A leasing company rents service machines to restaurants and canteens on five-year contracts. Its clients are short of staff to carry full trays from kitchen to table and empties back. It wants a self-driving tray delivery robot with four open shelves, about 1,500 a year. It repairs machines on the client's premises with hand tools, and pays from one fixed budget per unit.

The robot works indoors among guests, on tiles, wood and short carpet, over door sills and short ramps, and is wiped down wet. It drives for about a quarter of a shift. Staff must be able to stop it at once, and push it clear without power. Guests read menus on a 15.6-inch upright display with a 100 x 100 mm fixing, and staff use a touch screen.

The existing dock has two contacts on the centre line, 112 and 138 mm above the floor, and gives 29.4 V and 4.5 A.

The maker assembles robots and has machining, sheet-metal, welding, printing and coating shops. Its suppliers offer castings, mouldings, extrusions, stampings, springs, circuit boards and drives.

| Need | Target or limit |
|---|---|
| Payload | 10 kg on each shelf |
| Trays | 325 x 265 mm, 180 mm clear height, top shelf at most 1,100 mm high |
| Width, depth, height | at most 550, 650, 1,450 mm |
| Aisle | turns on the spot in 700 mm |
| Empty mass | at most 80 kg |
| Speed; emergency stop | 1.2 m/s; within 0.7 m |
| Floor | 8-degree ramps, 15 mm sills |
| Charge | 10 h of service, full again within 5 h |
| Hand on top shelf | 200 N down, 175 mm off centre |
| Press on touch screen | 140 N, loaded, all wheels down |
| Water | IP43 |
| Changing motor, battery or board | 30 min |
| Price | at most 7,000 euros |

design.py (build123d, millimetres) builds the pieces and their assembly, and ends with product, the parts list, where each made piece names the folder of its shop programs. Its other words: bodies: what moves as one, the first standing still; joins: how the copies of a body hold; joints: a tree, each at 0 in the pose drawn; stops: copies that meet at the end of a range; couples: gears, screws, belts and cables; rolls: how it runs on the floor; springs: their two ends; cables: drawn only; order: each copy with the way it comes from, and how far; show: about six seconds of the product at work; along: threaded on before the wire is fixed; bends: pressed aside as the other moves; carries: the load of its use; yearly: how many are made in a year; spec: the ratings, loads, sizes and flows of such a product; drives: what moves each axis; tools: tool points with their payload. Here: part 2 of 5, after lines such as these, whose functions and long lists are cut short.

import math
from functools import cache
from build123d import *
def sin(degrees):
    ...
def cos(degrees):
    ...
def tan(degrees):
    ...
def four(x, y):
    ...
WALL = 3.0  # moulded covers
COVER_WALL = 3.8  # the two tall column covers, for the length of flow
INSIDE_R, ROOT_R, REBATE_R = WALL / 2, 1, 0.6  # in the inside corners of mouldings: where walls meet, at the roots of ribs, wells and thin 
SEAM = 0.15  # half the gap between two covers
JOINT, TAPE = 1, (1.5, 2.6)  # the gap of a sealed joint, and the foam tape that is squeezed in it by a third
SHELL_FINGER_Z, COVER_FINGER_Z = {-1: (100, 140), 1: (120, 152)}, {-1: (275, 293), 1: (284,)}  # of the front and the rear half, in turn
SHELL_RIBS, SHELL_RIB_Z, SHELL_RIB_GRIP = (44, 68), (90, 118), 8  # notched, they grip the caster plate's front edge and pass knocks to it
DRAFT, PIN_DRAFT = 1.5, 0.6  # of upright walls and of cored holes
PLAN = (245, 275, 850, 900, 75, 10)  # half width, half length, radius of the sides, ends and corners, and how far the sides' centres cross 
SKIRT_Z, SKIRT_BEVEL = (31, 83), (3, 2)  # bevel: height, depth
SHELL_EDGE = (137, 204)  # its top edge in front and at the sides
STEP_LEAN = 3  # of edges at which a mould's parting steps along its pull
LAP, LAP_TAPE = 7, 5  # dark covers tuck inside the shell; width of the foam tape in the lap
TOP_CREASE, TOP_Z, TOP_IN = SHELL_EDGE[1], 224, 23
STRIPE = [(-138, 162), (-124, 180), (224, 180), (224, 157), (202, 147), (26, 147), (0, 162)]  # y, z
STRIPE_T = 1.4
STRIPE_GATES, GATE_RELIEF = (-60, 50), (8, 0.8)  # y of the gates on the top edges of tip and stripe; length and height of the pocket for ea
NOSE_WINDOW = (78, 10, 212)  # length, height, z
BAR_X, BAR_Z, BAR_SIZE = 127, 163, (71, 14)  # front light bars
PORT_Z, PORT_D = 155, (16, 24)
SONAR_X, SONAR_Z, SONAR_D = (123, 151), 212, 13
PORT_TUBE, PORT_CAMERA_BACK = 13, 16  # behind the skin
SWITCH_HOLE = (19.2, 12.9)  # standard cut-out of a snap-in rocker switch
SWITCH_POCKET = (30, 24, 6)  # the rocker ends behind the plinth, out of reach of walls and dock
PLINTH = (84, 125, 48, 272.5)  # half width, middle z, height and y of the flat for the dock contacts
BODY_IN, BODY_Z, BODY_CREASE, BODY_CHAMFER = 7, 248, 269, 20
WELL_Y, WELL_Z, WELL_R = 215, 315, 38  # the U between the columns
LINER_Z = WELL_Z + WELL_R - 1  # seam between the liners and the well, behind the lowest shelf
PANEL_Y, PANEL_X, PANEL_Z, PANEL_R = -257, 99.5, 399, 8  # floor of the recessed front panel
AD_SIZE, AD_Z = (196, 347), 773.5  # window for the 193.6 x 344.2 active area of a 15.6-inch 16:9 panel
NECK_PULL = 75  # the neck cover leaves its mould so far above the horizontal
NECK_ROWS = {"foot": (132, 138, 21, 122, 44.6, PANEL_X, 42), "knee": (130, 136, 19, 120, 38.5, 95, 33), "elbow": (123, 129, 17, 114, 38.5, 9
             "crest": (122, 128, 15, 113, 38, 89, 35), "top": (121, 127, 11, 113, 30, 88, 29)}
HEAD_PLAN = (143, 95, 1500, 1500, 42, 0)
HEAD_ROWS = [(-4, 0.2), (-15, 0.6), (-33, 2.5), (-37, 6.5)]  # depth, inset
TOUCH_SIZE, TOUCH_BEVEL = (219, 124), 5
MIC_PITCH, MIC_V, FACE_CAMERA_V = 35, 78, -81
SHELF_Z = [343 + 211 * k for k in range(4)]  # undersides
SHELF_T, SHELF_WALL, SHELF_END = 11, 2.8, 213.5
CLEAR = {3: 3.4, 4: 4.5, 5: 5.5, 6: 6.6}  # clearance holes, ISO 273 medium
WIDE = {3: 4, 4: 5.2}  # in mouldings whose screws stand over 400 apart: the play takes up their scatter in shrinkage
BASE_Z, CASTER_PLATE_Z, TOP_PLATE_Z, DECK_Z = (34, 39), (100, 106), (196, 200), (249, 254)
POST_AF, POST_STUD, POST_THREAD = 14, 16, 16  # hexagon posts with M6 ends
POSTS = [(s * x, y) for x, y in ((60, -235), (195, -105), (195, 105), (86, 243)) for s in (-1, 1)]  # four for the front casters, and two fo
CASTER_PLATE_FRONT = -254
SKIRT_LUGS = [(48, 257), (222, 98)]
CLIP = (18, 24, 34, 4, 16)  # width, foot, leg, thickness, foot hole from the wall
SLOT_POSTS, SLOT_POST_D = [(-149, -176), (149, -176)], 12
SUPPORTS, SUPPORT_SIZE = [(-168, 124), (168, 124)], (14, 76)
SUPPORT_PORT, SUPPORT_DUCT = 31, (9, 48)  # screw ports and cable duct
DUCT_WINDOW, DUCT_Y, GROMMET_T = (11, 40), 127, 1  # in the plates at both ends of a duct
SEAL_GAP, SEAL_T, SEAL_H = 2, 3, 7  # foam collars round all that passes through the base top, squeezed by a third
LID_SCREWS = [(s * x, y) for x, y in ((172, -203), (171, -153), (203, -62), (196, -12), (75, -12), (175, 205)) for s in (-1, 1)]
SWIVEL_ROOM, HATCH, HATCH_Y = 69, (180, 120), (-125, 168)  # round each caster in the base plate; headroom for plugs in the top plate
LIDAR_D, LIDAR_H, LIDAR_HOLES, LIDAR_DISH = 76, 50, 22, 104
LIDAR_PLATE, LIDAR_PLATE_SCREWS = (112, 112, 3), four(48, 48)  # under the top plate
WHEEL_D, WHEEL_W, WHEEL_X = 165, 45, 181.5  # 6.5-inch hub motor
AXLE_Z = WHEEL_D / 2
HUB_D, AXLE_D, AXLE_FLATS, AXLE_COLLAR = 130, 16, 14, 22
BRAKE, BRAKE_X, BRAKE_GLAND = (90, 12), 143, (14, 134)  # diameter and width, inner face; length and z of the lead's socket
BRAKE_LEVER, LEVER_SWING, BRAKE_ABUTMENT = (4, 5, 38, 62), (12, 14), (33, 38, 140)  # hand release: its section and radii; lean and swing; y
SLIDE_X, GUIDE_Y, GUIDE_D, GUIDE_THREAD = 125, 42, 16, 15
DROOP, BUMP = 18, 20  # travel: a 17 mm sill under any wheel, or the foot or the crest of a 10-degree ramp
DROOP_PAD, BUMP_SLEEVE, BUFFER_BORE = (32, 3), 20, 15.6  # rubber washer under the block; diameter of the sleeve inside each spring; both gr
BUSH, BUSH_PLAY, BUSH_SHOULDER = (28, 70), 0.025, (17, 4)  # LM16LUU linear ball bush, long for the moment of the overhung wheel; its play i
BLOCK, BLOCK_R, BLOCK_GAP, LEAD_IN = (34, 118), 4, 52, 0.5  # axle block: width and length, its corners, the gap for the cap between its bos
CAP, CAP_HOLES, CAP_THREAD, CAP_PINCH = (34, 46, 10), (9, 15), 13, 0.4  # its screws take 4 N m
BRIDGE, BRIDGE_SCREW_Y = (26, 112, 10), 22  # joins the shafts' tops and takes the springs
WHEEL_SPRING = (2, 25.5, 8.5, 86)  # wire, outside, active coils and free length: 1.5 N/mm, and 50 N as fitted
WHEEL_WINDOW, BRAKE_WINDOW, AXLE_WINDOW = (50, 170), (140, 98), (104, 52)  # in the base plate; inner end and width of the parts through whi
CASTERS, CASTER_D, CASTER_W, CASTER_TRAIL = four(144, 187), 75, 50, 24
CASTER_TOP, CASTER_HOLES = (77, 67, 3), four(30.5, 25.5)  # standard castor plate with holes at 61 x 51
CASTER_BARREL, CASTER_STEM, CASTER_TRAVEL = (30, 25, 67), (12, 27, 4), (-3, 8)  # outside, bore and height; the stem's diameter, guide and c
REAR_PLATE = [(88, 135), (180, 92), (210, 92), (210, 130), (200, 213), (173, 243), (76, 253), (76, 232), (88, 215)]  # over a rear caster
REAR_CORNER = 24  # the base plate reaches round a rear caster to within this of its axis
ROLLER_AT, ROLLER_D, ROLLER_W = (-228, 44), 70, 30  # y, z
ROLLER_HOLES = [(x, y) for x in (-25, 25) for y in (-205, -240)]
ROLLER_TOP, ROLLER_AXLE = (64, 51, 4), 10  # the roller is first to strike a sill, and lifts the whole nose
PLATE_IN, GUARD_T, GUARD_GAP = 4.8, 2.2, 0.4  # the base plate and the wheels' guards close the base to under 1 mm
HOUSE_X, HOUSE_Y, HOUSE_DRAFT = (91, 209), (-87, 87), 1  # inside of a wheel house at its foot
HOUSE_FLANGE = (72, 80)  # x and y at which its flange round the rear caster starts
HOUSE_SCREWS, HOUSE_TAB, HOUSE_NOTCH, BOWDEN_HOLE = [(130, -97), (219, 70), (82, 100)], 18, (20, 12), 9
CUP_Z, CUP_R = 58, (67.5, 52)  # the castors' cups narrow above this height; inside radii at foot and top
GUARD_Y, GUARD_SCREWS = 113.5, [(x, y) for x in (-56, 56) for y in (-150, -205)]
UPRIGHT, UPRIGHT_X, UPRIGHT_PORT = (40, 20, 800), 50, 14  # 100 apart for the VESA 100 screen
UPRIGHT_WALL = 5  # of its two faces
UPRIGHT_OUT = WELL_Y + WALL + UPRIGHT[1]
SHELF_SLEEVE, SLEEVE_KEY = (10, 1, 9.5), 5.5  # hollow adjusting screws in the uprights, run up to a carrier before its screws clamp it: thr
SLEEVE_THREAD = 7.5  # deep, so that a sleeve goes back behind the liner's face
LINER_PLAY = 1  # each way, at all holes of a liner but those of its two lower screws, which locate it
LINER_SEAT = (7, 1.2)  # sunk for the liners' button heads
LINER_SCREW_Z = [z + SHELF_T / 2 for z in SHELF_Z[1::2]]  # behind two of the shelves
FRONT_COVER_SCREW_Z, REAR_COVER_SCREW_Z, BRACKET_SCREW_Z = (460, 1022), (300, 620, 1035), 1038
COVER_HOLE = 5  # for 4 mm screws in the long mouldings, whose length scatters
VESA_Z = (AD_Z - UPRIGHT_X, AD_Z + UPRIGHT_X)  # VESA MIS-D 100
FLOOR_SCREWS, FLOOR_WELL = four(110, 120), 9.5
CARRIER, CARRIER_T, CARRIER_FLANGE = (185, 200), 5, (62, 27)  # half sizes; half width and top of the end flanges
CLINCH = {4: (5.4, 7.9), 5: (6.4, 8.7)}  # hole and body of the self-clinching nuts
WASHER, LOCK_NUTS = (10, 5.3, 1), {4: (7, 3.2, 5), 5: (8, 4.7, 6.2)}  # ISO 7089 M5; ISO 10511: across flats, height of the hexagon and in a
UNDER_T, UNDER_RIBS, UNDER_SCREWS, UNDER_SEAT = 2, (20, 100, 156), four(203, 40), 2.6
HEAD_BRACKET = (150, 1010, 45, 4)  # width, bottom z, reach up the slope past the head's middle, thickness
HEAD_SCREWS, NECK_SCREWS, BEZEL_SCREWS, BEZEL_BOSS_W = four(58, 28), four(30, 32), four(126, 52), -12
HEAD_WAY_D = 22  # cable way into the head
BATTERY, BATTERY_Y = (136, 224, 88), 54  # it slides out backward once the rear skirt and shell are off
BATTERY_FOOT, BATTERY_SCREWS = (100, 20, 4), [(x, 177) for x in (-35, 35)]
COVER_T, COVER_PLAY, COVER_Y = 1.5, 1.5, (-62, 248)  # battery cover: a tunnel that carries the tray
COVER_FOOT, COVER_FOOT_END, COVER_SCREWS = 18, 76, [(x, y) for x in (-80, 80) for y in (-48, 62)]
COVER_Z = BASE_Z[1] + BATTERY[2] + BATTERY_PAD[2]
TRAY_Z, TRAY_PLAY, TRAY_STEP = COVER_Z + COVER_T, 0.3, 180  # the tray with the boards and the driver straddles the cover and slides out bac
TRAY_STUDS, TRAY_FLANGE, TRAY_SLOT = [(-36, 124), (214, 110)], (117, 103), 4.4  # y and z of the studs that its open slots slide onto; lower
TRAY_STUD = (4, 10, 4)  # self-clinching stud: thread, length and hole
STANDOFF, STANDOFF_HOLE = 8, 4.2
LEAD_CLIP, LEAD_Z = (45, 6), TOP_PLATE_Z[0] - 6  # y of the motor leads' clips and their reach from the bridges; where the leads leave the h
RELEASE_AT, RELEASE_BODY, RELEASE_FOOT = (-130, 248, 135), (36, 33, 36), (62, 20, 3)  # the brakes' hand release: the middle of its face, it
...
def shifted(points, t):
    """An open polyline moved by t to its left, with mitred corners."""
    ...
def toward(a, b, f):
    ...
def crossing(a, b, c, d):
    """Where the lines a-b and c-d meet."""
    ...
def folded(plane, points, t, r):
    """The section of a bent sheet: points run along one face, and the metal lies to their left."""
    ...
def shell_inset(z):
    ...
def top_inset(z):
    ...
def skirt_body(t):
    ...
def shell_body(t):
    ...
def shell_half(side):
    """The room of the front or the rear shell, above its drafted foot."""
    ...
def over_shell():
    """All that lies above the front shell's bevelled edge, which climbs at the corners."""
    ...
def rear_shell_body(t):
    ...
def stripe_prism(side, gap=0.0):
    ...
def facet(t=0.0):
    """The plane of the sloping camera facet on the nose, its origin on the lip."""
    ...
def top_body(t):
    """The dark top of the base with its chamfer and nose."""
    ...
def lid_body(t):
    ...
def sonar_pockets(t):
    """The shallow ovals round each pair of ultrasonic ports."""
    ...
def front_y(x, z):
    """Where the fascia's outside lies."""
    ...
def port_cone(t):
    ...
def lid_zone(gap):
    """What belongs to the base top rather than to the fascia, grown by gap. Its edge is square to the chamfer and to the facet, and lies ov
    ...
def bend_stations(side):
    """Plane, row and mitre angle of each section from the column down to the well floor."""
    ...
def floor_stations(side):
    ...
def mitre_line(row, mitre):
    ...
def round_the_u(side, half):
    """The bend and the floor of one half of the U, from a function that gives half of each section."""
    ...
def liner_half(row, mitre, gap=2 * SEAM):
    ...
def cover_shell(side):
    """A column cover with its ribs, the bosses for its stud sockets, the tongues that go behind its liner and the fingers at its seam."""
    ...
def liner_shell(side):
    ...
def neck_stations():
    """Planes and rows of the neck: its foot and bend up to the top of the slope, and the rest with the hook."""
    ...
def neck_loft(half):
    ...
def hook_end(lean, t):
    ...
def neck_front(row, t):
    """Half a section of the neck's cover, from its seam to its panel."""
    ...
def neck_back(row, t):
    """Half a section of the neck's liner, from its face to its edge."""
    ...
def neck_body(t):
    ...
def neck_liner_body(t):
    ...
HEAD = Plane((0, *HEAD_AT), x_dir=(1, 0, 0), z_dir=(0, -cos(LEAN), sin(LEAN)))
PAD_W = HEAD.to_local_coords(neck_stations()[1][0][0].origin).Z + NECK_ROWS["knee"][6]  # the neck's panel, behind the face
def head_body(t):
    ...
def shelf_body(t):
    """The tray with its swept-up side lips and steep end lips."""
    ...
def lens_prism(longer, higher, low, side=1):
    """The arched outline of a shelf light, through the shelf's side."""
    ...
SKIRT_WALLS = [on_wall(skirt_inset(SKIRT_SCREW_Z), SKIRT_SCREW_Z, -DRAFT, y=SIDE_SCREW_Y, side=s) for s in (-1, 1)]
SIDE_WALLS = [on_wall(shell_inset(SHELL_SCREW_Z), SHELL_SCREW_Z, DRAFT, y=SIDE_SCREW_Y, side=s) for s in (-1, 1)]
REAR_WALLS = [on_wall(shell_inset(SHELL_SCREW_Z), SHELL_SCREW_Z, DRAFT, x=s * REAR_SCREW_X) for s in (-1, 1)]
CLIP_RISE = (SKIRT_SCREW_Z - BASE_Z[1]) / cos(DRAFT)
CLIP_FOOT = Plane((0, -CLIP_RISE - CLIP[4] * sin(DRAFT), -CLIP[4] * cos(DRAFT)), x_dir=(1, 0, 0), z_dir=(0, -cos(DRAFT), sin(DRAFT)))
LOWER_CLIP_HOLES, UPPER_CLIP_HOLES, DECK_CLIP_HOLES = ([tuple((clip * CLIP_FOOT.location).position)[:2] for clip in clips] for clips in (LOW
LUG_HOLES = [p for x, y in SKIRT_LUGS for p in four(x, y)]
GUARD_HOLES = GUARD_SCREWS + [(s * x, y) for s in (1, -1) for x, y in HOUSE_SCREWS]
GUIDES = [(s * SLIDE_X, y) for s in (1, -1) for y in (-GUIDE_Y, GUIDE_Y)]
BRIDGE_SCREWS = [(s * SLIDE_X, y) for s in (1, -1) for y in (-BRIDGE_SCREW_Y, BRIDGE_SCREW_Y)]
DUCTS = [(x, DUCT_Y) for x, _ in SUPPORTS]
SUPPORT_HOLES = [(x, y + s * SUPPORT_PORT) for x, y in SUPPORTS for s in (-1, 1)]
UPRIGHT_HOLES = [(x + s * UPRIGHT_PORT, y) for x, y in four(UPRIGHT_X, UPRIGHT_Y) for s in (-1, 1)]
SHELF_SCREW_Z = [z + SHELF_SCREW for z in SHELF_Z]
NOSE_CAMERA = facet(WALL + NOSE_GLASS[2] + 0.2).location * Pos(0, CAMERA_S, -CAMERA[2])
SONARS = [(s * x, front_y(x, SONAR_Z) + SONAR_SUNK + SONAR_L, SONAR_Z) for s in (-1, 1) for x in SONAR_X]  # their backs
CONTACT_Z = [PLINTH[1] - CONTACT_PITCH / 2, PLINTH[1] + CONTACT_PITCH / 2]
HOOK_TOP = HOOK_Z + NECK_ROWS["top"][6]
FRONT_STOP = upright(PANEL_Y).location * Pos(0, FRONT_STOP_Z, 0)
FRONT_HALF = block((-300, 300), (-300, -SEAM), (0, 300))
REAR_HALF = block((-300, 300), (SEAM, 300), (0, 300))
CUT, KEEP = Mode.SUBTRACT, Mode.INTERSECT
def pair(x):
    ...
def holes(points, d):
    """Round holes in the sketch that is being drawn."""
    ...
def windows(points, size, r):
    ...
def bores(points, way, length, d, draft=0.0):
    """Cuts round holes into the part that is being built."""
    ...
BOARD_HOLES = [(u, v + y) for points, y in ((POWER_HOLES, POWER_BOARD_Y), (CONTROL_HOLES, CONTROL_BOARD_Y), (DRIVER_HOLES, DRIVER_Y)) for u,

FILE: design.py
# ---------------------------------------------------------------- frame
def make_base_plate():
    with BuildPart() as part:
        with BuildSketch():
            add(barrel(Plane.XY, PLATE_IN))
            windows([(x + math.copysign(60, x), y - 60) for x, y in CASTERS[:2]], (2 * (60 + SWIVEL_ROOM),) * 2, SWIVEL_ROOM - 1)
            holes(CASTERS[2:], 2 * SWIVEL_ROOM)
            windows([(x + math.copysign(60, x), y + 60) for x, y in CASTERS[2:]], (2 * (60 + REAR_CORNER),) * 2, 6)
            windows([(x, 0) for x in pair(WHEEL_X)], WHEEL_WINDOW, 6)
            for inner, width in (BRAKE_WINDOW, AXLE_WINDOW):
                windows([(x, 0) for x in pair((inner + WHEEL_X) / 2)], (WHEEL_X - inner, width), 3)
            windows([(0, ROLLER_AT[0] - 20)], (ROLLER_TOP[0] + 4, ROLLER_D + 50), 6)
            holes(POSTS + GUIDES, CLEAR[6])
            holes(LOWER_CLIP_HOLES, CLEAR[4])
            holes(LUG_HOLES + GUARD_HOLES + COVER_SCREWS, 4)
            holes(BATTERY_SCREWS, 5)
        extrude(amount=BASE_Z[1] - BASE_Z[0])
    return part.part


def make_caster_plate():
    with BuildPart() as part:
        with BuildSketch():
            add(outline(Plane.XY, both_sides([(160, -117), (180, -92), (210, -92), (210, -130), (200, -213), (173, -242), (72, CASTER_PLATE_FRONT)]), 10))
            holes(POSTS[:4], CLEAR[6])
            holes(CASTERS[:2], CASTER_BARREL[0] + 1)
            holes([(x + u, y + v) for x, y in CASTERS[:2] for u, v in CASTER_HOLES], 6)
            holes(ROLLER_HOLES, 5)
            holes([(u, v - UNIT_Y) for u, v in four(*UNIT_HOLES)], 4)
        extrude(amount=CASTER_PLATE_Z[1] - CASTER_PLATE_Z[0])
    return part.part


def make_rear_caster_plate():
    """Turned over, it serves the other side."""
    x, y = CASTERS[3]
    with BuildPart() as part:
        with BuildSketch():
            add(outline(Plane.XY, REAR_PLATE, 6))
            holes(POSTS[5::2], CLEAR[6])
            holes([(x, y)], CASTER_BARREL[0] + 1)
            holes([(x + u, y + v) for u, v in CASTER_HOLES], 6)
            holes(RELEASE_SCREWS, 4)
        extrude(amount=CASTER_PLATE_Z[1] - CASTER_PLATE_Z[0])
    return part.part


def make_top_plate():
    with BuildPart() as part:
        with BuildSketch():
            add(barrel(Plane.XY, 15))
            windows([(0, -262)], (CAMERA[0] + 8, 60), 4)  # for the nose camera
            windows([(0, y) for y in HATCH_Y], HATCH, 20)
            windows(DUCTS, DUCT_WINDOW, 4)
            holes([(0, 0)], LIDAR_D + 2 * SEAL_T + 2)
            holes(POSTS + BRIDGE_SCREWS + SLOT_POSTS + SUPPORT_HOLES, CLEAR[6])
            holes(UPPER_CLIP_HOLES + SENSOR_BRACKET_SCREWS, CLEAR[4])
            holes(LID_SCREWS + LIDAR_PLATE_SCREWS, 4)
        extrude(amount=TOP_PLATE_Z[1] - TOP_PLATE_Z[0])
        add([countersink((x, y, TOP_PLATE_Z[1] - TOP_PLATE_Z[0]), (0, 0, 1), 6) for x, y in POSTS[:2]], mode=CUT)  # the sensor bracket slides over these
    return part.part


def make_lidar_plate():
    with BuildPart() as part:
        with BuildSketch():
            RectangleRounded(*LIDAR_PLATE[:2], 8)
            holes([(0, 0)], 20)  # for the lidar's plug
            holes(four(LIDAR_HOLES, LIDAR_HOLES), CLEAR[3])
            holes(LIDAR_PLATE_SCREWS, CLEAR[4])
        extrude(amount=LIDAR_PLATE[2])
    return part.part


def make_deck():
    with BuildPart() as part:
        with BuildSketch():
            add(barrel(Plane.XY, BODY_IN + BODY_CHAMFER + 0.5))
            windows(DUCTS, DUCT_WINDOW, 4)
            windows([(x + u, y) for x, y in SPEAKERS for u in (-9, 0, 9)], (5, 50), 2)  # sound slots
            holes(SLOT_POSTS + SUPPORT_HOLES + UPRIGHT_HOLES, CLEAR[6])
            holes(DECK_CLIP_HOLES, CLEAR[4])
            holes(FLOOR_SCREWS + four(*UNIT_HOLES) + [(x, y + v) for x, y in SPEAKERS for v in pair(SPEAKER_HOLES)], 4)
        extrude(amount=DECK_Z[1] - DECK_Z[0])
    return part.part


def tapped_end(z, way):
    """An M6 thread in the end of a post, with its countersink and drill run-out."""
    bores([(0, 0, z)], (0, 0, way), POST_THREAD, 6)
    bores([(0, 0, z)], (0, 0, way), POST_THREAD + 4, 5)
    bores([(0, 0, z)], (0, 0, way), 0.6, 7, -45)


def make_lower_post():
    length = CASTER_PLATE_Z[0] - BASE_Z[1]
    with BuildPart() as part:
        with BuildSketch():
            RegularPolygon(POST_AF / 2, 6, major_radius=False)
        extrude(amount=length)
        tapped_end(0, 1)
        tapped_end(length, -1)
    return part.part


def make_upper_post():
    length = TOP_PLATE_Z[0] - CASTER_PLATE_Z[1]
    with BuildPart() as part:
        with BuildSketch():
            RegularPolygon(POST_AF / 2, 6, major_radius=False)
        extrude(amount=length)
        with BuildSketch(Plane.XZ):  # M6 stud with its thread relief
            Polygon((0, 0), (0, -POST_STUD), (2.3, -POST_STUD), (3, 0.7 - POST_STUD), (3, -2), (2.3, -2), (2.3, 0), align=None)
        revolve(axis=Axis.Z)
        tapped_end(length, -1)
    return part.part


def make_slot_post():
    length = DECK_Z[0] - TOP_PLATE_Z[1]
    with BuildPart() as part:
        Cylinder(SLOT_POST_D / 2, length, align=(Align.CENTER, Align.CENTER, Align.MIN))
        chamfer(part.edges().filter_by(GeomType.CIRCLE), 0.4)
        tapped_end(0, 1)
        tapped_end(length, -1)
    return part.part


def support_section():
    with BuildSketch() as section:
        RectangleRounded(*SUPPORT_SIZE, 3)
        windows([(0, 0)], SUPPORT_DUCT, 2)
        holes([(0, y) for y in pair(SUPPORT_PORT)], 5)
    return section.sketch


def make_rear_support():
    length, ports = DECK_Z[0] - TOP_PLATE_Z[1], pair(SUPPORT_PORT)
    with BuildPart() as part:
        extrude(support_section(), amount=length)
        bores([(0, y, 0) for y in ports], (0, 0, 1), POST_THREAD, 6)
        bores([(0, y, length) for y in ports], (0, 0, -1), POST_THREAD, 6)
    return part.part


def upright_section():
    width, depth, _ = UPRIGHT
    with BuildSketch() as section:
        RectangleRounded(width, depth, 1.5)
        windows([(0, 0)], (7, depth - 2 * UPRIGHT_WALL), 1)
        windows([(x, y) for x in pair(12) for y in pair(6.2)], (12, 3.2), 1)
        holes([(x, 0) for x in pair(UPRIGHT_PORT)], 5)
        windows([(x, 0) for x in pair(7.5)], (3, 5), 1)
    return section.sketch


def upright_with(cross_holes, threads):
    """cross_holes: the heights above the floor of each diameter; threads: those of each thread, by its size and the face that it is in."""
    with BuildPart() as part:
        extrude(upright_section(), amount=UPRIGHT[2])
        bores([(x, 0, 0) for x in pair(UPRIGHT_PORT)], (0, 0, 1), POST_THREAD, 6)
        for d, heights in cross_holes.items():
            bores([(0, -UPRIGHT[1] / 2, z - DECK_Z[1]) for z in heights], (0, 1, 0), UPRIGHT[1], d)
        for (d, face), heights in threads.items():
            mouths, (sleeve, pitch, _) = [(0, face * UPRIGHT[1] / 2, z - DECK_Z[1]) for z in heights], SHELF_SLEEVE
            bores(mouths, (0, -face, 0), SLEEVE_THREAD if d == sleeve else UPRIGHT_WALL + 1, d)
            if d == sleeve:
                bores(mouths, (0, -face, 0), SLEEVE_THREAD + 3 * pitch, d - pitch)
    return part.part


FRONT_CROSS_HOLES = {CLEAR[6]: SHELF_SCREW_Z, CLEAR[5]: [BRACKET_SCREW_Z, *FRONT_COVER_SCREW_Z], CLEAR[4]: VESA_Z}
REAR_CROSS_HOLES = {CLEAR[6]: SHELF_SCREW_Z}  # they pass the key for the sleeves
FRONT_THREADS = {(3, 1): LINER_SCREW_Z, (SHELF_SLEEVE[0], 1): SHELF_SCREW_Z}
REAR_THREADS = {(3, -1): LINER_SCREW_Z, (SHELF_SLEEVE[0], -1): SHELF_SCREW_Z, (4, 1): REAR_COVER_SCREW_Z}


def make_front_upright():
    return upright_with(FRONT_CROSS_HOLES, FRONT_THREADS)


def make_rear_upright():
    return upright_with(REAR_CROSS_HOLES, REAR_THREADS)


def make_cover_clip():
    width, foot, leg, t, _ = CLIP
    path = [(leg - CLIP_RISE, 0), (-CLIP_RISE, 0), (-CLIP_RISE - foot * sin(DRAFT), -foot * cos(DRAFT))]
    with BuildPart() as part:
        extrude(folded(Plane.YZ, path, t, t), amount=width / 2, both=True)
        bores([(0, 0, 0)], (0, 0, -1), t, 4)
        bores([CLIP_FOOT.origin], -CLIP_FOOT.z_dir, t, 4)
    return part.part


def make_battery_cover():
    """Behind its feet the walls end just above the base plate, between the rear casters."""
    x, t, height, (front, back) = BATTERY[0] / 2 + COVER_PLAY, COVER_T, COVER_Z - BASE_Z[1], COVER_Y
    with BuildPart() as part:
        extrude(folded(upright(front), [(-x - COVER_FOOT, 0), (-x, 0), (-x, height), (x, height), (x, 0), (x + COVER_FOOT, 0)], t, t), amount=back - front, dir=(0, 1, 0))
        add(block(pair(2 * x), (COVER_FOOT_END, back), (0, 4 * t)), mode=CUT)
        bores([(u, v, 0) for u, v in COVER_SCREWS], (0, 0, 1), t, CLEAR[4])
        bores([(-2 * x, y, z - BASE_Z[1]) for y, z in TRAY_STUDS], (1, 0, 0), 4 * x, TRAY_STUD[2])
    return part.part


TUNNEL_X = BATTERY[0] / 2 + COVER_PLAY + COVER_T
TRAY_X = TUNNEL_X + TRAY_PLAY


def make_electronics_tray():
    """Open slots in its flanges slide onto the cover's studs, and nuts on the rear two clamp it."""
    t, (front, back), (high, low), half = COVER_T, COVER_Y, (z - TRAY_Z for z in TRAY_FLANGE), TRAY_SLOT / 2
    with BuildPart() as part:
        extrude(folded(upright(front), [(-TRAY_X, low), (-TRAY_X, 0), (TRAY_X, 0), (TRAY_X, low)], t, t), amount=back - front, dir=(0, 1, 0))
        add(block(pair(2 * TRAY_X), (front, TRAY_STEP), (low, high)), mode=CUT)
        for mouth, (y, z) in zip((front, TRAY_STEP), TRAY_STUDS):
            slot = [(mouth, half + 1.5), (mouth + 4, half), (y + half, half)]
            points = [(u, z - TRAY_Z + v) for u, v in (*slot, *((u, -v) for u, v in reversed(slot)))]
            extrude(outline(Plane.YZ, points, [0, 0, 2, 2, 0, 0]), amount=2 * TRAY_X, both=True, mode=CUT)
        bores([(u, v, 0) for u, v in BOARD_HOLES], (0, 0, 1), t, STANDOFF_HOLE)
    return part.part


def make_sensor_bracket():
    """Lies on the top plate: its tongue carries the nose camera and its ears the fascia. Screwed from below, it slides out forward with them."""
    t, z, (ear_x, ear_y, ear_z) = SENSOR_BRACKET_T, TOP_PLATE_Z[1], FASCIA_SCREW
    tip, up = (NOSE_CAMERA * Pos(0, v, -t) for v in (-CAMERA[1] / 2, 0))
    tip, up = (tip.position.Y, tip.position.Z), (up.position.Y, up.position.Z)
    with BuildPart() as part:
        extrude(folded(Plane.YZ, [tip, crossing(tip, up, (0, z), (1, z)), (SENSOR_BRACKET_BACK, z)], t, t), amount=CAMERA[0] / 2 - 2, both=True)
        for x in pair(ear_x):
            extrude(folded(Plane.YZ.offset(x), [(ear_y, ear_z + 5.5), (ear_y, z), (SENSOR_BRACKET_BACK, z)], t, t), amount=8, both=True)
        add(block((-ear_x, ear_x), (ear_y + 7, SENSOR_BRACKET_BACK), (z, z + t)))
        bores([(x, y, z) for x, y in SENSOR_BRACKET_SCREWS], (0, 0, 1), t, CLINCH[4][0])
        with BuildSketch(Plane(NOSE_CAMERA)):
            RectangleRounded(*USB_WAY, 2)
        extrude(amount=-t, mode=CUT)
        bores([(x, ear_y, ear_z) for x in pair(ear_x)], (0, 1, 0), t, 3.8)
        bores([(NOSE_CAMERA * Pos(x, 0, 0)).position for x in pair(CAMERA_HOLES)], -facet().z_dir, t, CLEAR[3])
    return part.part


def make_head_bracket():
    width, bottom, reach, t = HEAD_BRACKET
    back = HEAD.offset(PAD_W - WALL - t)
    low, high = ((p.Y, p.Z) for p in (back.origin, back.from_local_coords((0, reach))))
    foot = (-UPRIGHT_OUT, bottom)
    with BuildPart() as part:
        extrude(folded(Plane.YZ, [foot, crossing(foot, (foot[0], 0), low, high), high], t, t), amount=width / 2, both=True)
        bores([(x, -UPRIGHT_OUT, z) for x in pair(UPRIGHT_X) for z in (BRACKET_SCREW_Z, FRONT_COVER_SCREW_Z[1])], (0, -1, 0), t, CLEAR[5])
        for d, points in ((CLEAR[4], HEAD_SCREWS), (4, NECK_SCREWS), (HEAD_WAY_D, [(0, 0)])):
            bores([back.from_local_coords(p) for p in points], back.z_dir, t, d)
    return part.part


# ---------------------------------------------------------------- suspension
BLOCK_H = BUSH[1] + BUSH_SHOULDER[1]
BLOCK_FOOT = BASE_Z[1] + DROOP_PAD[1] + DROOP
BLOCK_TOP, BRIDGE_Z = BLOCK_FOOT + BLOCK_H, TOP_PLATE_Z[0] - BRIDGE[2]
AXLE_SEAT = BLOCK_TOP - AXLE_Z - AXLE_FLATS / 2
SADDLE = AXLE_SEAT + AXLE_FLATS - CAP_PINCH  # height of the block between its bosses
AXLE_SLOT = AXLE_D + 0.1
GUIDE_L, SPRING_L = BRIDGE_Z - BASE_Z[1], BRIDGE_Z - BLOCK_TOP


def make_axle_block():
    """Drawn saddle up. It is fitted saddle down, so that it stands on the axle and the cap is screwed on from below."""
    width, seats = BLOCK[0], [(0, y, BLOCK_H) for y in pair(GUIDE_Y)]
    with BuildPart() as part:
        with BuildSketch():
            RectangleRounded(*BLOCK, BLOCK_R)
            holes([(0, y) for y in pair(GUIDE_Y)], BUSH_SHOULDER[0])
        extrude(amount=BLOCK_H)
        add(block(pair(width), pair(BLOCK_GAP / 2), (SADDLE, BLOCK_H)), mode=CUT)
        add(block(pair(width), pair(AXLE_SLOT / 2), (AXLE_SEAT, BLOCK_H)), mode=CUT)
        bores(seats, (0, 0, -1), BUSH[1], BUSH[0])
        bores(seats, (0, 0, -1), LEAD_IN, BUSH[0] + 2 * LEAD_IN, -45)
        bores([(x, y, SADDLE) for x, y in four(*CAP_HOLES)], (0, 0, -1), CAP_THREAD, 5)
        bores([(x, y, SADDLE) for x, y in four(*CAP_HOLES)], (0, 0, -1), CAP_THREAD + 4, 4.2)
    return part.part


def make_axle_cap():
    with BuildPart() as part:
        with BuildSketch():
            RectangleRounded(*CAP[:2], 3)
            holes(four(*CAP_HOLES), CLEAR[5])
        extrude(amount=CAP[2])
    return part.part

def make_spring_bridge():
    """Screwed on the two shafts, it holds the springs before the wheel house and the top plate go on."""
    with BuildPart() as part:
        with BuildSketch():
            RectangleRounded(*BRIDGE[:2], 4)
            holes([(0, y) for y in pair(GUIDE_Y)], CLEAR[6])
            holes([(0, y) for y in (0, *pair(BRIDGE_SCREW_Y))], 6)
        extrude(amount=BRIDGE[2])
        add([countersink((0, y, BRIDGE[2]), (0, 0, 1), 6) for y in pair(GUIDE_Y)], mode=CUT)
    return part.part


def make_wheel_spring():
    wire, outside, _, _ = WHEEL_SPRING
    with BuildPart() as part:
        with BuildSketch():
            Circle(outside / 2)
            Circle(outside / 2 - wire, mode=CUT)
        extrude(amount=SPRING_L)
    return part.part


def tube(outer, inner, length):
    with BuildPart() as part:
        with BuildSketch():
            Circle(outer / 2)
            Circle(inner / 2, mode=CUT)
        extrude(amount=length)
    return part.part


# ---------------------------------------------------------------- guards round the wheels
GUARD_FLOOR = (BASE_Z[1], BASE_Z[1] + WALL)
HOUSE_TOP, CUP_TOP = TOP_PLATE_Z[0] - GUARD_GAP, CASTER_PLATE_Z[0] - GUARD_GAP


def rounded(z, x, y, r):
    """A rectangle with round corners between the limits x and y."""
    return outline(level(z), [(x[0], y[0]), (x[1], y[0]), (x[1], y[1]), (x[0], y[1])], r)


HOUSE_LEAN = (HOUSE_TOP - BASE_Z[1]) * tan(HOUSE_DRAFT)


def drawn_up(x, y, top, t):
    """A drafted room that stands on the base plate, grown by t."""
    return lofted([rounded(z, (x[0] - g, x[1] + g), (y[0] - g, y[1] + g), 4 + g) for z in (BASE_Z[1], top) for g in [t - (z - BASE_Z[1]) * tan(HOUSE_DRAFT)]])


def caster_cup(t):
    """The room round a castor, grown by t. It is open to the plate above."""
    low, (foot, top), lean = BASE_Z[1], CUP_R, (CUP_Z - BASE_Z[1]) * tan(DRAFT)
    return turned([(0, low), (foot + t, low), (foot + t - lean, CUP_Z), (top + t, CUP_TOP), (0, CUP_TOP)])


def house_rooms(t):
    """The rooms round the left drive wheel, which is open to the top plate, and round the rear castor, grown by t."""
    return [drawn_up(HOUSE_X, HOUSE_Y, HOUSE_TOP, t), Pos(*CASTERS[3]) * caster_cup(t)]


LEAD_X, BRAKE_MIDDLE = SLIDE_X + BRIDGE[0] / 2 + LEAD_CLIP[1], BRAKE_X + BRAKE[1] / 2
BOWDEN_OUT = Plane((BRAKE_MIDDLE, HOUSE_Y[1] - (BRAKE_ABUTMENT[2] - BASE_Z[1]) * tan(HOUSE_DRAFT), BRAKE_ABUTMENT[2]), z_dir=(0, cos(HOUSE_DRAFT), sin(HOUSE_DRAFT)))


def house_notch(grow=0):
    """The motor's lead leaves through the rear wall; drawn about the lead."""
    half, depth, top = HOUSE_NOTCH[0] / 2 + grow, HOUSE_NOTCH[1] + grow, TOP_PLATE_Z[0]
    mouth = outline(upright(HOUSE_Y[1] + 2), both_sides([(half, top - depth), (half + 1, top)]))
    return Solid.extrude(mouth, (0, -7, 0))


def make_left_wheel_house():
    with BuildPart() as part:
        with BuildSketch(level(GUARD_FLOOR[0])):
            add(barrel(Plane.XY, PLATE_IN - 0.2))
            with Locations(HOUSE_FLANGE):
                Rectangle(300, 300, align=(Align.MIN, Align.MIN), mode=KEEP)
            with Locations(*HOUSE_SCREWS[:2]):
                Rectangle(HOUSE_TAB, HOUSE_TAB + 4)
            holes(HOUSE_SCREWS, CLEAR[4])
            holes(POSTS[5::2], POST_AF + 3)
            holes([SKIRT_LUGS[1]], 6)  # for the tip of a skirt screw
        extrude(amount=WALL)
        add(house_rooms(GUARD_T))
        add(house_rooms(0), mode=CUT)
        fillet(notches(part.part).filter_by_position(Axis.Z, GUARD_FLOOR[1] - 0.1, GUARD_FLOOR[1] + 0.1), ROOT_R)
        add(house_notch().moved(Pos(LEAD_X, 0, 0)), mode=CUT)
        bores([BOWDEN_OUT.offset(-1).origin], BOWDEN_OUT.z_dir, GUARD_T + 2, BOWDEN_HOLE)
    return part.part


def make_right_wheel_house():
    with BuildPart() as part:
        add(mirror(make_left_wheel_house(), about=Plane.YZ, mode=Mode.PRIVATE))
    return part.part


def make_lead_grommet():
    """Fills the notch, with a groove for the wall. Slit, so that it goes round the lead behind its plug."""
    wall = HOUSE_Y[1] - HOUSE_LEAN
    with BuildPart() as part:
        add(house_notch(2))
        add(block(pair(300), (wall - 0.05, wall + GUARD_T + 0.25), (0, 300)), mode=CUT)
        add(house_notch())
        bores([(0, 0, LEAD_Z)], (0, 1, 0), 2 * HOUSE_Y[1], 6)
    return part.part


def make_bowden_grommet():
    """The wall's inner face is on z = 0."""
    r = BOWDEN_HOLE / 2
    return turned([(2.5, -1.5), (r + 0.8, -1.5), (r + 0.8, 0), (r, 0), (r, GUARD_T), (r + 2, GUARD_T), (r + 2, GUARD_T + 1.5), (2.5, GUARD_T + 1.5)])


def cup_rooms(t):
    """The rooms of the front castors and of the roller, grown by t."""
    low, lean = BASE_Z[1], (CUP_Z - BASE_Z[1]) * tan(DRAFT)
    x, y = ROLLER_TOP[0] / 2 + 3 + t, ROLLER_AT[0]
    rows = [(low, 0, y - 39), (CUP_Z, lean, y - 39 + lean), (CUP_TOP, 3 * lean, y - 22)]
    roller = lofted([rounded(z, pair(x - less), (nose - t, y + 41 + t - less), 4 + t) for z, less, nose in rows])
    return [*(Pos(*at) * caster_cup(t) for at in CASTERS[:2]), roller]


def make_caster_guard():
    """Lies on the base plate and reaches up to the caster plate."""
    with BuildPart() as part:
        with BuildSketch(level(GUARD_FLOOR[0])):
            add(barrel(Plane.XY, PLATE_IN - 0.2))
            with Locations((0, -GUARD_Y)):
                Rectangle(600, 300, align=(Align.CENTER, Align.MAX), mode=KEEP)
            holes([p for p in POSTS if p[1] < -GUARD_Y], POST_AF + 4)
            holes(GUARD_SCREWS, CLEAR[4])
            holes([p for p in LUG_HOLES if p[1] < -GUARD_Y], 6)  # for the tips of the skirt's screws
        extrude(amount=WALL)
        add(cup_rooms(GUARD_T))
        add(cup_rooms(0), mode=CUT)
        fillet(notches(part.part), ROOT_R)
    return part.part


# ---------------------------------------------------------------- base covers
def skirt_half(side):
    """The skirt with four lugs that reach under the base plate."""
    low, high = SKIRT_Z[0], BASE_Z[0]
    (front_x, front_y_), (side_x, side_y) = SKIRT_LUGS
    with BuildPart() as part:
        with BuildSketch(level(low)):
            with Locations(*four(front_x, front_y_ + 10)):
                RectangleRounded(20, 40, 5)
            with Locations(*four(side_x + 10, side_y)):
                RectangleRounded(40, 20, 5)
            holes(LUG_HOLES, WIDE[4])
        extrude(amount=high - low)
        add(skirt_body(WALL / 2), mode=KEEP)
        add(skirt_body(0) - skirt_body(WALL))
        add(FRONT_HALF if side < 0 else REAR_HALF, mode=KEEP)
    return part.part


def screw_seats(walls):
    """Sunk seats for M4 button heads."""
    for wall in walls:
        bores([wall.offset(-STRIPE_T).origin], wall.z_dir, 3, 8.5, 10)
        bores([wall.offset(-WALL - 0.5).origin], wall.z_dir, WALL, CLEAR[4] - 0.2, 10)


def side_holes():
    """For the M4 screws through stripe and shell."""
    for wall in SIDE_WALLS:
        bores([wall.offset(-WALL - 0.5).origin], wall.z_dir, WALL + 1, CLEAR[4] - 0.2, 5)


def make_front_skirt():
    with BuildPart() as part:
        add(skirt_half(-1))
        screw_seats(SKIRT_WALLS)
    return part.part


def make_rear_skirt():
    return skirt_half(1)


def stripe_beds():
    (length, height), top = GATE_RELIEF, STRIPE[1][1]
    reliefs = [outline(Plane.YZ, [(y + u, top + v) for u, v in both_sides([(length / 2 + 2 * height, -height), (length / 2, height)])]) for y in STRIPE_GATES]
    return [stripe_prism(side, 0.25).fuse(*(Solid.extrude(Pos(side * 170, 0, 0) * relief, (side * 90, 0, 0)) for relief in reliefs)) - shell_body(STRIPE_T) for side in (-1, 1)]


def shell_fingers(side):
    return [finger for z in SHELL_FINGER_Z[side] for finger in fingers(side, shell_inset(z), z, WALL)]


def make_front_shell():
    (low, high), tip = CASTER_PLATE_Z, CASTER_PLATE_FRONT + SHELL_RIB_GRIP
    notch = outline(Plane.YZ.offset(-100), [(tip, low - 1), (tip, high + 1), (CASTER_PLATE_FRONT - SEAM, high + SEAM), (CASTER_PLATE_FRONT - SEAM, low - SEAM)])
    with BuildPart() as part:
        add([rib(x, (tip, -PLAN[1]), SHELL_RIB_Z) for u in SHELL_RIBS for x in pair(u)])
        extrude(notch, amount=200, dir=(1, 0, 0), mode=CUT)
        add(shell_body(WALL / 2), mode=KEEP)
        add(largest(((shell_body(0) - shell_body(WALL)) & shell_half(-1)) - over_shell()))
        add(shell_fingers(-1))
        add(stripe_beds(), mode=CUT)
        side_holes()
    return part.part


RELEASE_MOUTH = Vector(RELEASE_AT) + Vector(0, SEAL_GAP, 0)


def release_well(t=0.0):
    """The short tube in the rear shell in which the release knob stands."""
    return peg(RELEASE_MOUTH, (0, 1, 0), 30, RELEASE_KNOB[0] + 2 + 2 * t, DRAFT)


def make_rear_shell():
    y = PLINTH[3]
    with BuildPart() as part:
        add(rear_shell_body(0) - rear_shell_body(WALL))
        fillet([edge for edge in notches(part.part) if math.hypot(edge.center().X - SWITCH_X, edge.center().Z - PLINTH[1]) > SWITCH_POCKET[1]], INSIDE_R)  # round the plinth
        add(peg(RELEASE_MOUTH, (0, 1, 0), 20, RELEASE_KNOB[0] + 6.4, DRAFT) & shell_body(WALL / 2))
        add(release_well(), mode=CUT)
        fillet(notches(part.part).sort_by_distance(RELEASE_AT)[0], ROOT_R)
        add(shell_half(1), mode=KEEP)
        add(shell_fingers(1))
        add(stripe_beds(), mode=CUT)
        screw_seats(REAR_WALLS)
        with BuildSketch(upright(y)):
            with Locations(*[(x, z) for x in pair(CONTACT_HOLES) for z in CONTACT_Z]):
                Circle(CLEAR[3] / 2)
            with Locations(*[(0, z) for z in CONTACT_Z]):
                Circle(4)  # the leads' tags lie on the bars themselves
        extrude(amount=WALL, mode=CUT)
        with BuildSketch(upright(y - SWITCH_POCKET[2])):
            with Locations((SWITCH_X, PLINTH[1])):
                Rectangle(*SWITCH_HOLE)
        extrude(amount=WALL, mode=CUT)
    return part.part


def stripe(side, half):
    """A stripe is parted at the shells' seam."""
    with BuildPart() as part:
        add(stripe_prism(side))
        add(shell_body(0) - shell_body(STRIPE_T), mode=KEEP)
        add(half, mode=KEEP)
        side_holes()
    return part.part


def make_left_stripe():
    return stripe(1, REAR_HALF)


def make_right_stripe():
    return stripe(-1, REAR_HALF)


def make_left_stripe_tip():
    return stripe(1, FRONT_HALF)


def make_right_stripe_tip():
    return stripe(-1, FRONT_HALF)


def under_fascia():
    """All that lies below the fascia's hidden edge, which follows the white shell."""
    low, high = (z - LAP for z in SHELL_EDGE)
    return Solid.extrude(outline(Plane.YZ.offset(-300), [(-300, low - 1), (-243, low), (-178, high - 3), (10, high), (10, 50), (-300, 50)]), (600, 0, 0))


def fascia_foot(s):
    height, t, length = FASCIA_FOOT
    wall, low = PLAN[0] - top_inset(TOP_PLATE_Z[1]) - WALL, TOP_PLATE_Z[1] + 0.7 * length * tan(PIN_DRAFT)
    return lofted([outline(upright(SEAM - JOINT - y), [(s * x, z) for x, z in ((wall - height - g, low - g), (wall + 1, low - g), (wall + 1, low + t + g), (wall - height - g, low + t + g))])
                   for y in (0, length) for g in [y * tan(PIN_DRAFT)]])


def make_fascia():
    x, y, z = FASCIA_SCREW
    port = (0, front_y(0, PORT_Z) + PORT_TUBE, PORT_Z)
    skin = largest(top_body(0) - top_body(WALL) - lid_zone(JOINT) - under_fascia())
    with BuildPart() as part:
        add([peg(back, (0, -1, 0), 30, SONAR_D + 3.6, PIN_DRAFT) for back in SONARS])
        add([well((u, y, z), (0, -1, 0), 40, 6.2) for u in pair(x)])
        add([peg(port, (0, -1, 0), 20, PORT_D[0] + 4, PIN_DRAFT), fascia_foot(-1), fascia_foot(1)])
        add(top_body(WALL / 2), mode=KEEP)
        add(skin.fillet(INSIDE_R, notches(skin, top_body(0), 10)))
        fillet(notches(part.part).sort_by_distance(port)[0], ROOT_R)
        add([*sonar_pockets(0), port_cone(0)], mode=CUT)
        bores(SONARS, (0, -1, 0), 30, SONAR_D + 0.3, -PIN_DRAFT)
        bores([port], (0, -1, 0), 20, PORT_D[0] + 0.2, -PIN_DRAFT)
        bores([(u, y, z) for u in pair(x)], (0, -1, 0), 20, 2.8, -PIN_DRAFT)
        with BuildSketch(upright(-240)):
            with Locations(*[(u, BAR_Z) for u in pair(BAR_X - 0.2)]):
                SlotOverall(*BAR_SIZE)
            with Locations((0, NOSE_WINDOW[2])):
                RectangleRounded(*NOSE_WINDOW[:2], 3)
        extrude(amount=40, mode=CUT)
    return part.part


def make_base_top():
    with BuildPart() as part:
        add(lid_body(0) - lid_body(WALL))
        add(lid_zone(0), mode=KEEP)
        add(block(pair(300), pair(300), (0, SHELL_EDGE[1] - LAP)), mode=CUT)
        with BuildSketch(level(TOP_PLATE_Z[1])):
            Circle(LIDAR_D / 2 + SEAL_GAP)
            with Locations(*SLOT_POSTS):
                Circle(SLOT_POST_D / 2 + SEAL_GAP)
            with Locations(*SUPPORTS):
                RectangleRounded(*(size + 2 * SEAL_GAP for size in SUPPORT_SIZE), 3 + SEAL_GAP)
            with Locations(*LID_SCREWS):
                Circle(WIDE[4] / 2)
        extrude(amount=30, mode=CUT)
        fillet(notches(part.part, lid_body(0), 2 * WALL), INSIDE_R)
    return part.part


def make_lid_seal():
    """Stuck on the base top's edge toward the fascia. Like all tapes, it is drawn as thick as it is when free."""
    margin = (WALL - TAPE[1]) / 2
    with BuildPart() as part:
        add(top_body(margin) - top_body(WALL - margin))
        add(lid_zone(TAPE[0]) - lid_zone(0), mode=KEEP)
        add(block(pair(300), pair(300), (0, SHELL_EDGE[1] - LAP)), mode=CUT)
    return part.part


def lap_band():
    """The room of the foam tape on the dark covers, in their lap with the shells."""
    outer, inner = (stack([(z, top_inset(z) - t) for z in (SHELL_EDGE[0] - LAP, TOP_CREASE)]) for t in (TAPE[0], 0))
    return outer - inner


def make_fascia_seal():
    """Follows the front shell's rising edge."""
    with BuildPart() as part:
        add(lap_band())
        add(over_shell().moved(Pos(0, 0, -2 * SEAM - LAP_TAPE)), mode=KEEP)
        add(over_shell().moved(Pos(0, 0, -2 * SEAM)), mode=CUT)
        add(block(pair(300), (-300, SEAM - JOINT), (0, 300)), mode=KEEP)
    return part.part


def make_lap_seal():
    top = SHELL_EDGE[1] - 2 * SEAM
    with BuildPart() as part:
        add(lap_band())
        add(block(pair(300), (SEAM - JOINT, 300), (top - LAP_TAPE, top)), mode=KEEP)
    return part.part


def bar_lens_skin(outer, inner):
    """A slice of the fascia's curve between two depths, about the middle of a light bar."""
    r = PLAN[3] - top_inset(BAR_Z)
    arcs = [Edge.make_three_point_arc(*(((r + d) * sin(a), (r + d) * cos(a) - r) for a in (-3, 0, 3))) for d in (outer, inner)]
    ends = [Edge.make_line(arcs[0] @ f, arcs[1] @ f) for f in (0, 1)]
    return Solid.extrude(upright(-15) * Face(Wire(arcs + ends)), (0, 30, 0))


def make_front_lens():
    length, height = BAR_SIZE
    with BuildPart() as part:
        with BuildSketch():
            SlotOverall(length - 1.2, height - 0.6)
        extrude(amount=6, both=True)
        add(bar_lens_skin(0.2, -WALL - 0.1), mode=KEEP)
        add(bar_lens_skin(-WALL - 0.04, -WALL - 1.2) & block(pair(29), pair(height / 2 + 2.5), (-8, 0)))
        with BuildSketch(level(-2.2)):
            RectangleRounded(54, 9, 1)  # pocket for the light strip
        extrude(amount=-3, mode=CUT)
    return part.part


def make_contact():
    with BuildPart() as part:
        with BuildSketch():
            SlotOverall(*CONTACT[:2])
            holes([(x, 0) for x in (0, *pair(CONTACT_HOLES))], 3)
        extrude(amount=CONTACT[2])
    return part.part


# ---------------------------------------------------------------- column covers and liners
def make_front_cover():
    faces = (-UPRIGHT_OUT, -UPRIGHT_OUT - HEAD_BRACKET[3])
    ends = [(x, y, z) for x in pair(UPRIGHT_X) for y, z in zip(faces, FRONT_COVER_SCREW_Z)]
    with BuildPart() as part:
        add(cover_shell(-1))
        add([peg(p, (0, -1, 0), p[1] - PANEL_Y - 2, 8.4, PIN_DRAFT) for p in ends])
        add([peg(p, (0, -1, 0), p[1] - PANEL_Y - 2.6, 3.35, -PIN_DRAFT) for p in ends], mode=CUT)
        with BuildSketch(upright(PANEL_Y + COVER_WALL)):
            with Locations((0, AD_Z)):
                RectangleRounded(*AD_SIZE, 1)
        extrude(amount=COVER_WALL + 1, taper=-1, mode=CUT)
        with BuildSketch(Plane(FRONT_STOP).offset(1)):
            Circle(STOP_HOLE / 2)
            Rectangle(STOP_KEY[0], STOP_KEY[1] - STOP_HOLE / 2, align=(Align.CENTER, Align.MIN))
        extrude(amount=-COVER_WALL - 2, mode=CUT)
    return part.part


def make_rear_cover():
    with BuildPart() as part:
        add(cover_shell(1))
        bores([(x, UPRIGHT_OUT, z) for x in pair(UPRIGHT_X) for z in REAR_COVER_SCREW_Z], (0, 1, 0), COVER_WALL, COVER_HOLE)
    return part.part


def liner_slots(side, heights, d, depth, play, across=pair(UPRIGHT_X)):
    """Openings d wide from a liner's face, lengthened by play each way."""
    with BuildSketch(upright(side * (WELL_Y + depth)), mode=Mode.PRIVATE) as sketch:
        with Locations(*[(x, z) for x in across for z in heights]):
            SlotOverall(d + 2 * play, d, rotation=90) if play else Circle(d / 2)
    return [Solid.extrude(face, (0, -side * (depth + 1), 0)) for face in sketch.sketch.faces()]


def liner_seats(side, t=0.0):
    d, depth = LINER_SEAT
    return [seat for k, z in enumerate(LINER_SCREW_Z) for seat in liner_slots(side, [z], d + 2 * t, depth + t, k * LINER_PLAY)]


def liner_holes(side):
    """For the shelves' sleeves and the liner's own screws."""
    slots = [slot for k, z in enumerate(LINER_SCREW_Z) for slot in liner_slots(side, [z], CLEAR[3], WALL, k * LINER_PLAY)]
    return slots + liner_slots(side, SHELF_SCREW_Z, SHELF_SLEEVE[0] + 2 * LINER_PLAY, WALL, 0)


def sensor_dishes(t=0.0):
    d, depth = SENSOR_EYE
    return [peg((0, -WELL_Y - depth, z + SENSOR_UP), (0, 1, 0), depth - 1 if t > 1 else depth + 1, d + 2 * t, 45) for z in SHELF_Z]


def make_front_liner():
    inside, heights = -WELL_Y - WALL, [z + SENSOR_UP for z in SHELF_Z]
    bosses = [(x, inside - SENSOR_BOSS, z) for x in pair(SENSOR_HOLES) for z in heights]
    with BuildPart() as part:
        add(liner_shell(-1))
        add([peg(p, (0, 1, 0), SENSOR_BOSS + 1, 4.8, 1) for p in bosses])
        bores(bosses, (0, 1, 0), SENSOR_BOSS + 0.5, 1.75, -PIN_DRAFT)
        add(sensor_dishes(WALL + 0.2))
        add(sensor_dishes() + liner_seats(-1), mode=CUT)
        add(liner_holes(-1) + liner_slots(-1, FRONT_COVER_SCREW_Z + VESA_Z, COVER_HOLE, WALL, LINER_PLAY), mode=CUT)
        add(liner_slots(-1, [BRACKET_SCREW_Z], WASHER[0] + 2 * LINER_PLAY, WALL, 0), mode=CUT)  # lets the heads through
    return part.part


def make_rear_liner():
    with BuildPart() as part:
        add(liner_shell(1))
        add(liner_seats(1), mode=CUT)
        add(liner_holes(1) + liner_slots(1, SHELF_SCREW_Z, SHELF_PLUG[0] + 2 * LINER_PLAY, WALL, 0, [0]), mode=CUT)
    return part.part


FLOOR_TOP = LINER_Z + SEAM - JOINT


def floor_half(row, mitre):
    return liner_half(row, mitre, JOINT)


def floor_wells(t):
    return [well((x, y, DECK_Z[1] + WALL), (0, 0, 1), WELL_Z - DECK_Z[1] + (-1.5 if t > 1 else 2), FLOOR_WELL, t) for x, y in FLOOR_SCREWS]


def make_well_floor():
    with BuildPart() as part:
        add([solid for side in (-1, 1) for solid in round_the_u(side, floor_half)])
        add(block(pair(300), pair(300), (0, FLOOR_TOP)), mode=KEEP)
        add(floor_wells(WALL))
        add(floor_wells(0), mode=CUT)
        fillet(notches(part.part).filter_by_position(Axis.Z, WELL_Z - WALL - 0.1, WELL_Z - WALL + 0.1), ROOT_R)
        bores([(x, y, DECK_Z[1]) for x, y in FLOOR_SCREWS], (0, 0, 1), WALL, CLEAR[4])
    return part.part


def make_well_seal():
    """Stuck all round the well floor's edge."""
    t, width = TAPE

    def section(row, mitre, s):
        near, far = (shifted(mitre_line(row, mitre), gap) for gap in (JOINT, JOINT - t))
        first, last = (v / math.dist(*near) for v in (0.3, 0.3 + width))
        return [(s * x, depth) for x, depth in (toward(*near, first), toward(*far, first), toward(*far, last), toward(*near, last))]

    with BuildPart() as part:
        for side in (-1, 1):
            for s in (-1, 1):
                add(flowing([(plane, section(row, mitre, s)) for plane, row, mitre in bend_stations(side)], start=(0, 0, 1)))
                add(flowing([(plane, section(row, mitre, s)) for plane, row, mitre in floor_stations(side)], end=(0, 1, 0)))
            add(round_the_u(side, liner_half)[0] & block(pair(300), pair(300), (FLOOR_TOP, FLOOR_TOP + 2 * t)))
        add(block(pair(300), pair(300), (0, FLOOR_TOP + t)), mode=KEEP)
    return part.part


HOOK_LAND = Plane(hook_end(0, 0).origin, x_dir=(1, 0, 0), z_dir=(0, sin(NECK_PULL), cos(NECK_PULL))).offset(-0.2)  # takes the gate


def make_neck_cover():
    """Its holes run along the mould's pull, and are wide enough for what passes square to the wall; the stop button's is square to the wall."""
    pull, middle = Vector(0, -cos(NECK_PULL), sin(NECK_PULL)), PAD_W - WALL / 2
    with BuildPart() as part:
        add(neck_body(0) - neck_body(WALL))
        fillet(notches(part.part, shortest=200), INSIDE_R)  # along the neck
        fillet(notches(part.part, neck_body(0)), INSIDE_R - 0.1)  # at the hook's end
        split(bisect_by=HOOK_LAND, keep=Keep.BOTTOM)
        for d, points in ((5.8, [HEAD.from_local_coords((x, v, middle)) for x, v in HEAD_SCREWS + NECK_SCREWS]), (HEAD_WAY_D, [HEAD.from_local_coords((0, 0, middle))])):
            bores([point - pull * (d / 2 + 3) for point in points], pull, d + 6, d + 0.1, -PIN_DRAFT)
        with BuildSketch(level(HOOK_TOP - WALL - 1)):
            with Locations((0, STOP_Y)):
                Circle(STOP_HOLE / 2)
                Rectangle(STOP_KEY[0], STOP_KEY[1] - STOP_HOLE / 2, align=(Align.CENTER, Align.MIN))
        extrude(amount=WALL + 2, mode=CUT)
    return part.part


HOOK_BEVEL = Plane(hook_end(0, 0).origin, x_dir=(1, 0, 0), z_dir=HEAD.y_dir).offset(-1.8)  # breaks the liner's edge at the hook's end and takes the gate
NECK_SEATS = [HEAD.from_local_coords((x, v, PAD_W - 2 * WALL - HEAD_BRACKET[3])) for x, v in NECK_SCREWS]


def neck_wells(t):
    return [well(seat, -HEAD.z_dir, NECK_ROWS["knee"][6] - 2 * WALL - HEAD_BRACKET[3] + 1.7, 9, t) for seat in NECK_SEATS]


def make_neck_liner():
    shell, middle = (neck_liner_body(0) - neck_liner_body(WALL)).split(HOOK_BEVEL, Keep.BOTTOM), neck_stations()[0][-2][0]
    with BuildPart() as part:
        for half in (largest(shell.split(middle, keep)) for keep in (Keep.TOP, Keep.BOTTOM)):  # the hook and the foot
            add(half.fillet(INSIDE_R, notches(half, neck_liner_body(0))))
        add(neck_wells(WALL))
        add(neck_wells(0), mode=CUT)
        fillet(notches(part.part, shortest=40), ROOT_R)
        bores([seat - HEAD.z_dir for seat in NECK_SEATS], HEAD.z_dir, WALL + 2, CLEAR[4])
    return part.part


def make_neck_cover_seal():
    """Stuck under the neck cover's foot."""
    row = NECK_ROWS["foot"]
    outer, inner = ([crossing(*half[:2], (0, row[2] + 0.4), (1, row[2] + 0.4)), *half[1:]] for half in (neck_front(row, t) for t in (0.4, WALL)))
    with BuildPart() as part:
        extrude(outline(neck_stations()[0][0][0], both_sides(outer) + both_sides(inner)[::-1]), amount=TAPE[0], dir=(0, 0, -1))
    return part.part


def make_neck_liner_seal():
    """Stuck all round the neck liner's edge."""
    def slab(inset, more):
        ring = neck_loft(lambda row: [(row[1] - inset, row[2] - JOINT + v) for v in (-more, TAPE[0] + more)])
        return ring.split(hook_end(0, inset), Keep.BOTTOM)

    row = NECK_ROWS["foot"]
    outer, inner = ([(x, row[2] - JOINT + TAPE[0]), (x, row[2] - JOINT), neck_back(row, t)[0]] for t, x in ((0.3, row[1] - 0.7), (WALL - 0.1, row[1] - 0.7 - TAPE[1])))
    with BuildPart() as part:
        add(slab(0.7, 0) - slab(0.7 + TAPE[1], 1))
        extrude(outline(neck_stations()[0][0][0], both_sides(outer) + both_sides(inner)[::-1]), amount=TAPE[0], dir=(0, 0, -1))
    return part.part


# ---------------------------------------------------------------- head
def touch_window(t=0.0):
    """The bevelled opening over the touch screen."""
    width, height = TOUCH_SIZE
    return lofted([outline(level(w), both_sides([(width / 2 + g, -height / 2 - g), (width / 2 + g, height / 2 + g)]), 1 + g / 2)
                   for w, g in ((1 - WALL - t, t), (2 - t, TOUCH_BEVEL * 2 + t))])


def face_camera_cone(t=0.0):
    return peg((0, FACE_CAMERA_V, -1.8 - t), (0, 0, 1), 3, 8 + t, 60)


def bezel_body(t):
    return stack([(HEAD_ROWS[0][0] - t, t), (-1 - t / 2, 0.1 + t), (-t, 1.2 + t)], HEAD_PLAN)


def make_bezel():
    with BuildPart() as part:
        add(bezel_body(0))
        add(stack([(HEAD_ROWS[0][0] - 1, WALL), (-WALL, WALL + 0.1)], HEAD_PLAN), mode=CUT)
        add([peg((x, v, BEZEL_BOSS_W), (0, 0, 1), -BEZEL_BOSS_W - 2, 6.2, 1) for x, v in BEZEL_SCREWS])
        bores([(x, v, BEZEL_BOSS_W) for x, v in BEZEL_SCREWS], (0, 0, 1), -BEZEL_BOSS_W - 2.2, 2.3, -PIN_DRAFT)
        add([touch_window(), face_camera_cone()], mode=CUT)
        with BuildSketch():
            RectangleRounded(*TOUCH_SIZE, 1)
            with Locations((0, FACE_CAMERA_V)):
                Circle(4)
            with Locations((0, MIC_V)), GridLocations(MIC_PITCH, 1, 4, 1):
                Circle(1)
        extrude(amount=-WALL, mode=CUT)
    return part.part

def make_head_shell():
    back = HEAD_ROWS[-1][0]
    with BuildPart() as part:
        add(head_body(0) - head_body(WALL))
        fillet(notches(part.part, shortest=22), INSIDE_R)
        add([peg((x, v, PAD_W + 18), (0, 0, -1), 16, 8.4, 1) for x, v in HEAD_SCREWS])
        bores([(x, v, PAD_W) for x, v in HEAD_SCREWS], (0, 0, 1), 20, 3, PIN_DRAFT)
        bores([(x, v, BEZEL_BOSS_W) for x, v in BEZEL_SCREWS], (0, 0, -1), WALL + 1, 3.2)
        bores([(0, 0, PAD_W)], (0, 0, 1), WALL, HEAD_WAY_D)
        bores([(x, HEAD_CAMERA_V, back) for x in pair(CAMERA_SIDE_HOLES)], (0, 0, 1), WALL, CLEAR[3])
        with BuildSketch(level(back)):
            with Locations((0, HEAD_CAMERA_V)):
                RectangleRounded(*USB_WAY, 2)  # for the camera's angled plug
        extrude(amount=WALL, mode=CUT)
    return part.part


# ---------------------------------------------------------------- shelves
def flange_notches(t=0.0):
    """In a shelf's ends, for the carrier's flanges; grown by t."""
    half, top = CARRIER_FLANGE[0] + 0.4 + t, CARRIER_FLANGE[1] + 0.3 + t
    return [Solid.extrude(outline(upright(y - 4), both_sides([(half + (top + 1) * tan(STEP_LEAN), -1), (half, top)])), (0, 8, 0)) for y in pair(SHELF_END)]


def make_shelf_top():
    foot = UNDER_SEAT + 1.8
    with BuildPart() as part:
        add(shelf_body(0) - shelf_body(SHELF_WALL))
        fillet(notches(part.part), SHELF_WALL / 2)
        add([peg((x, y, foot), (0, 0, 1), 9.8, 6, 1) for x, y in UNDER_SCREWS])
        bores([(x, y, foot) for x, y in UNDER_SCREWS], (0, 0, 1), 8.6, 2.3, -PIN_DRAFT)
        add([lens_prism(0, 0, -1, side) for side in (-1, 1)], mode=CUT)
        add(flange_notches(), mode=CUT)
    return part.part
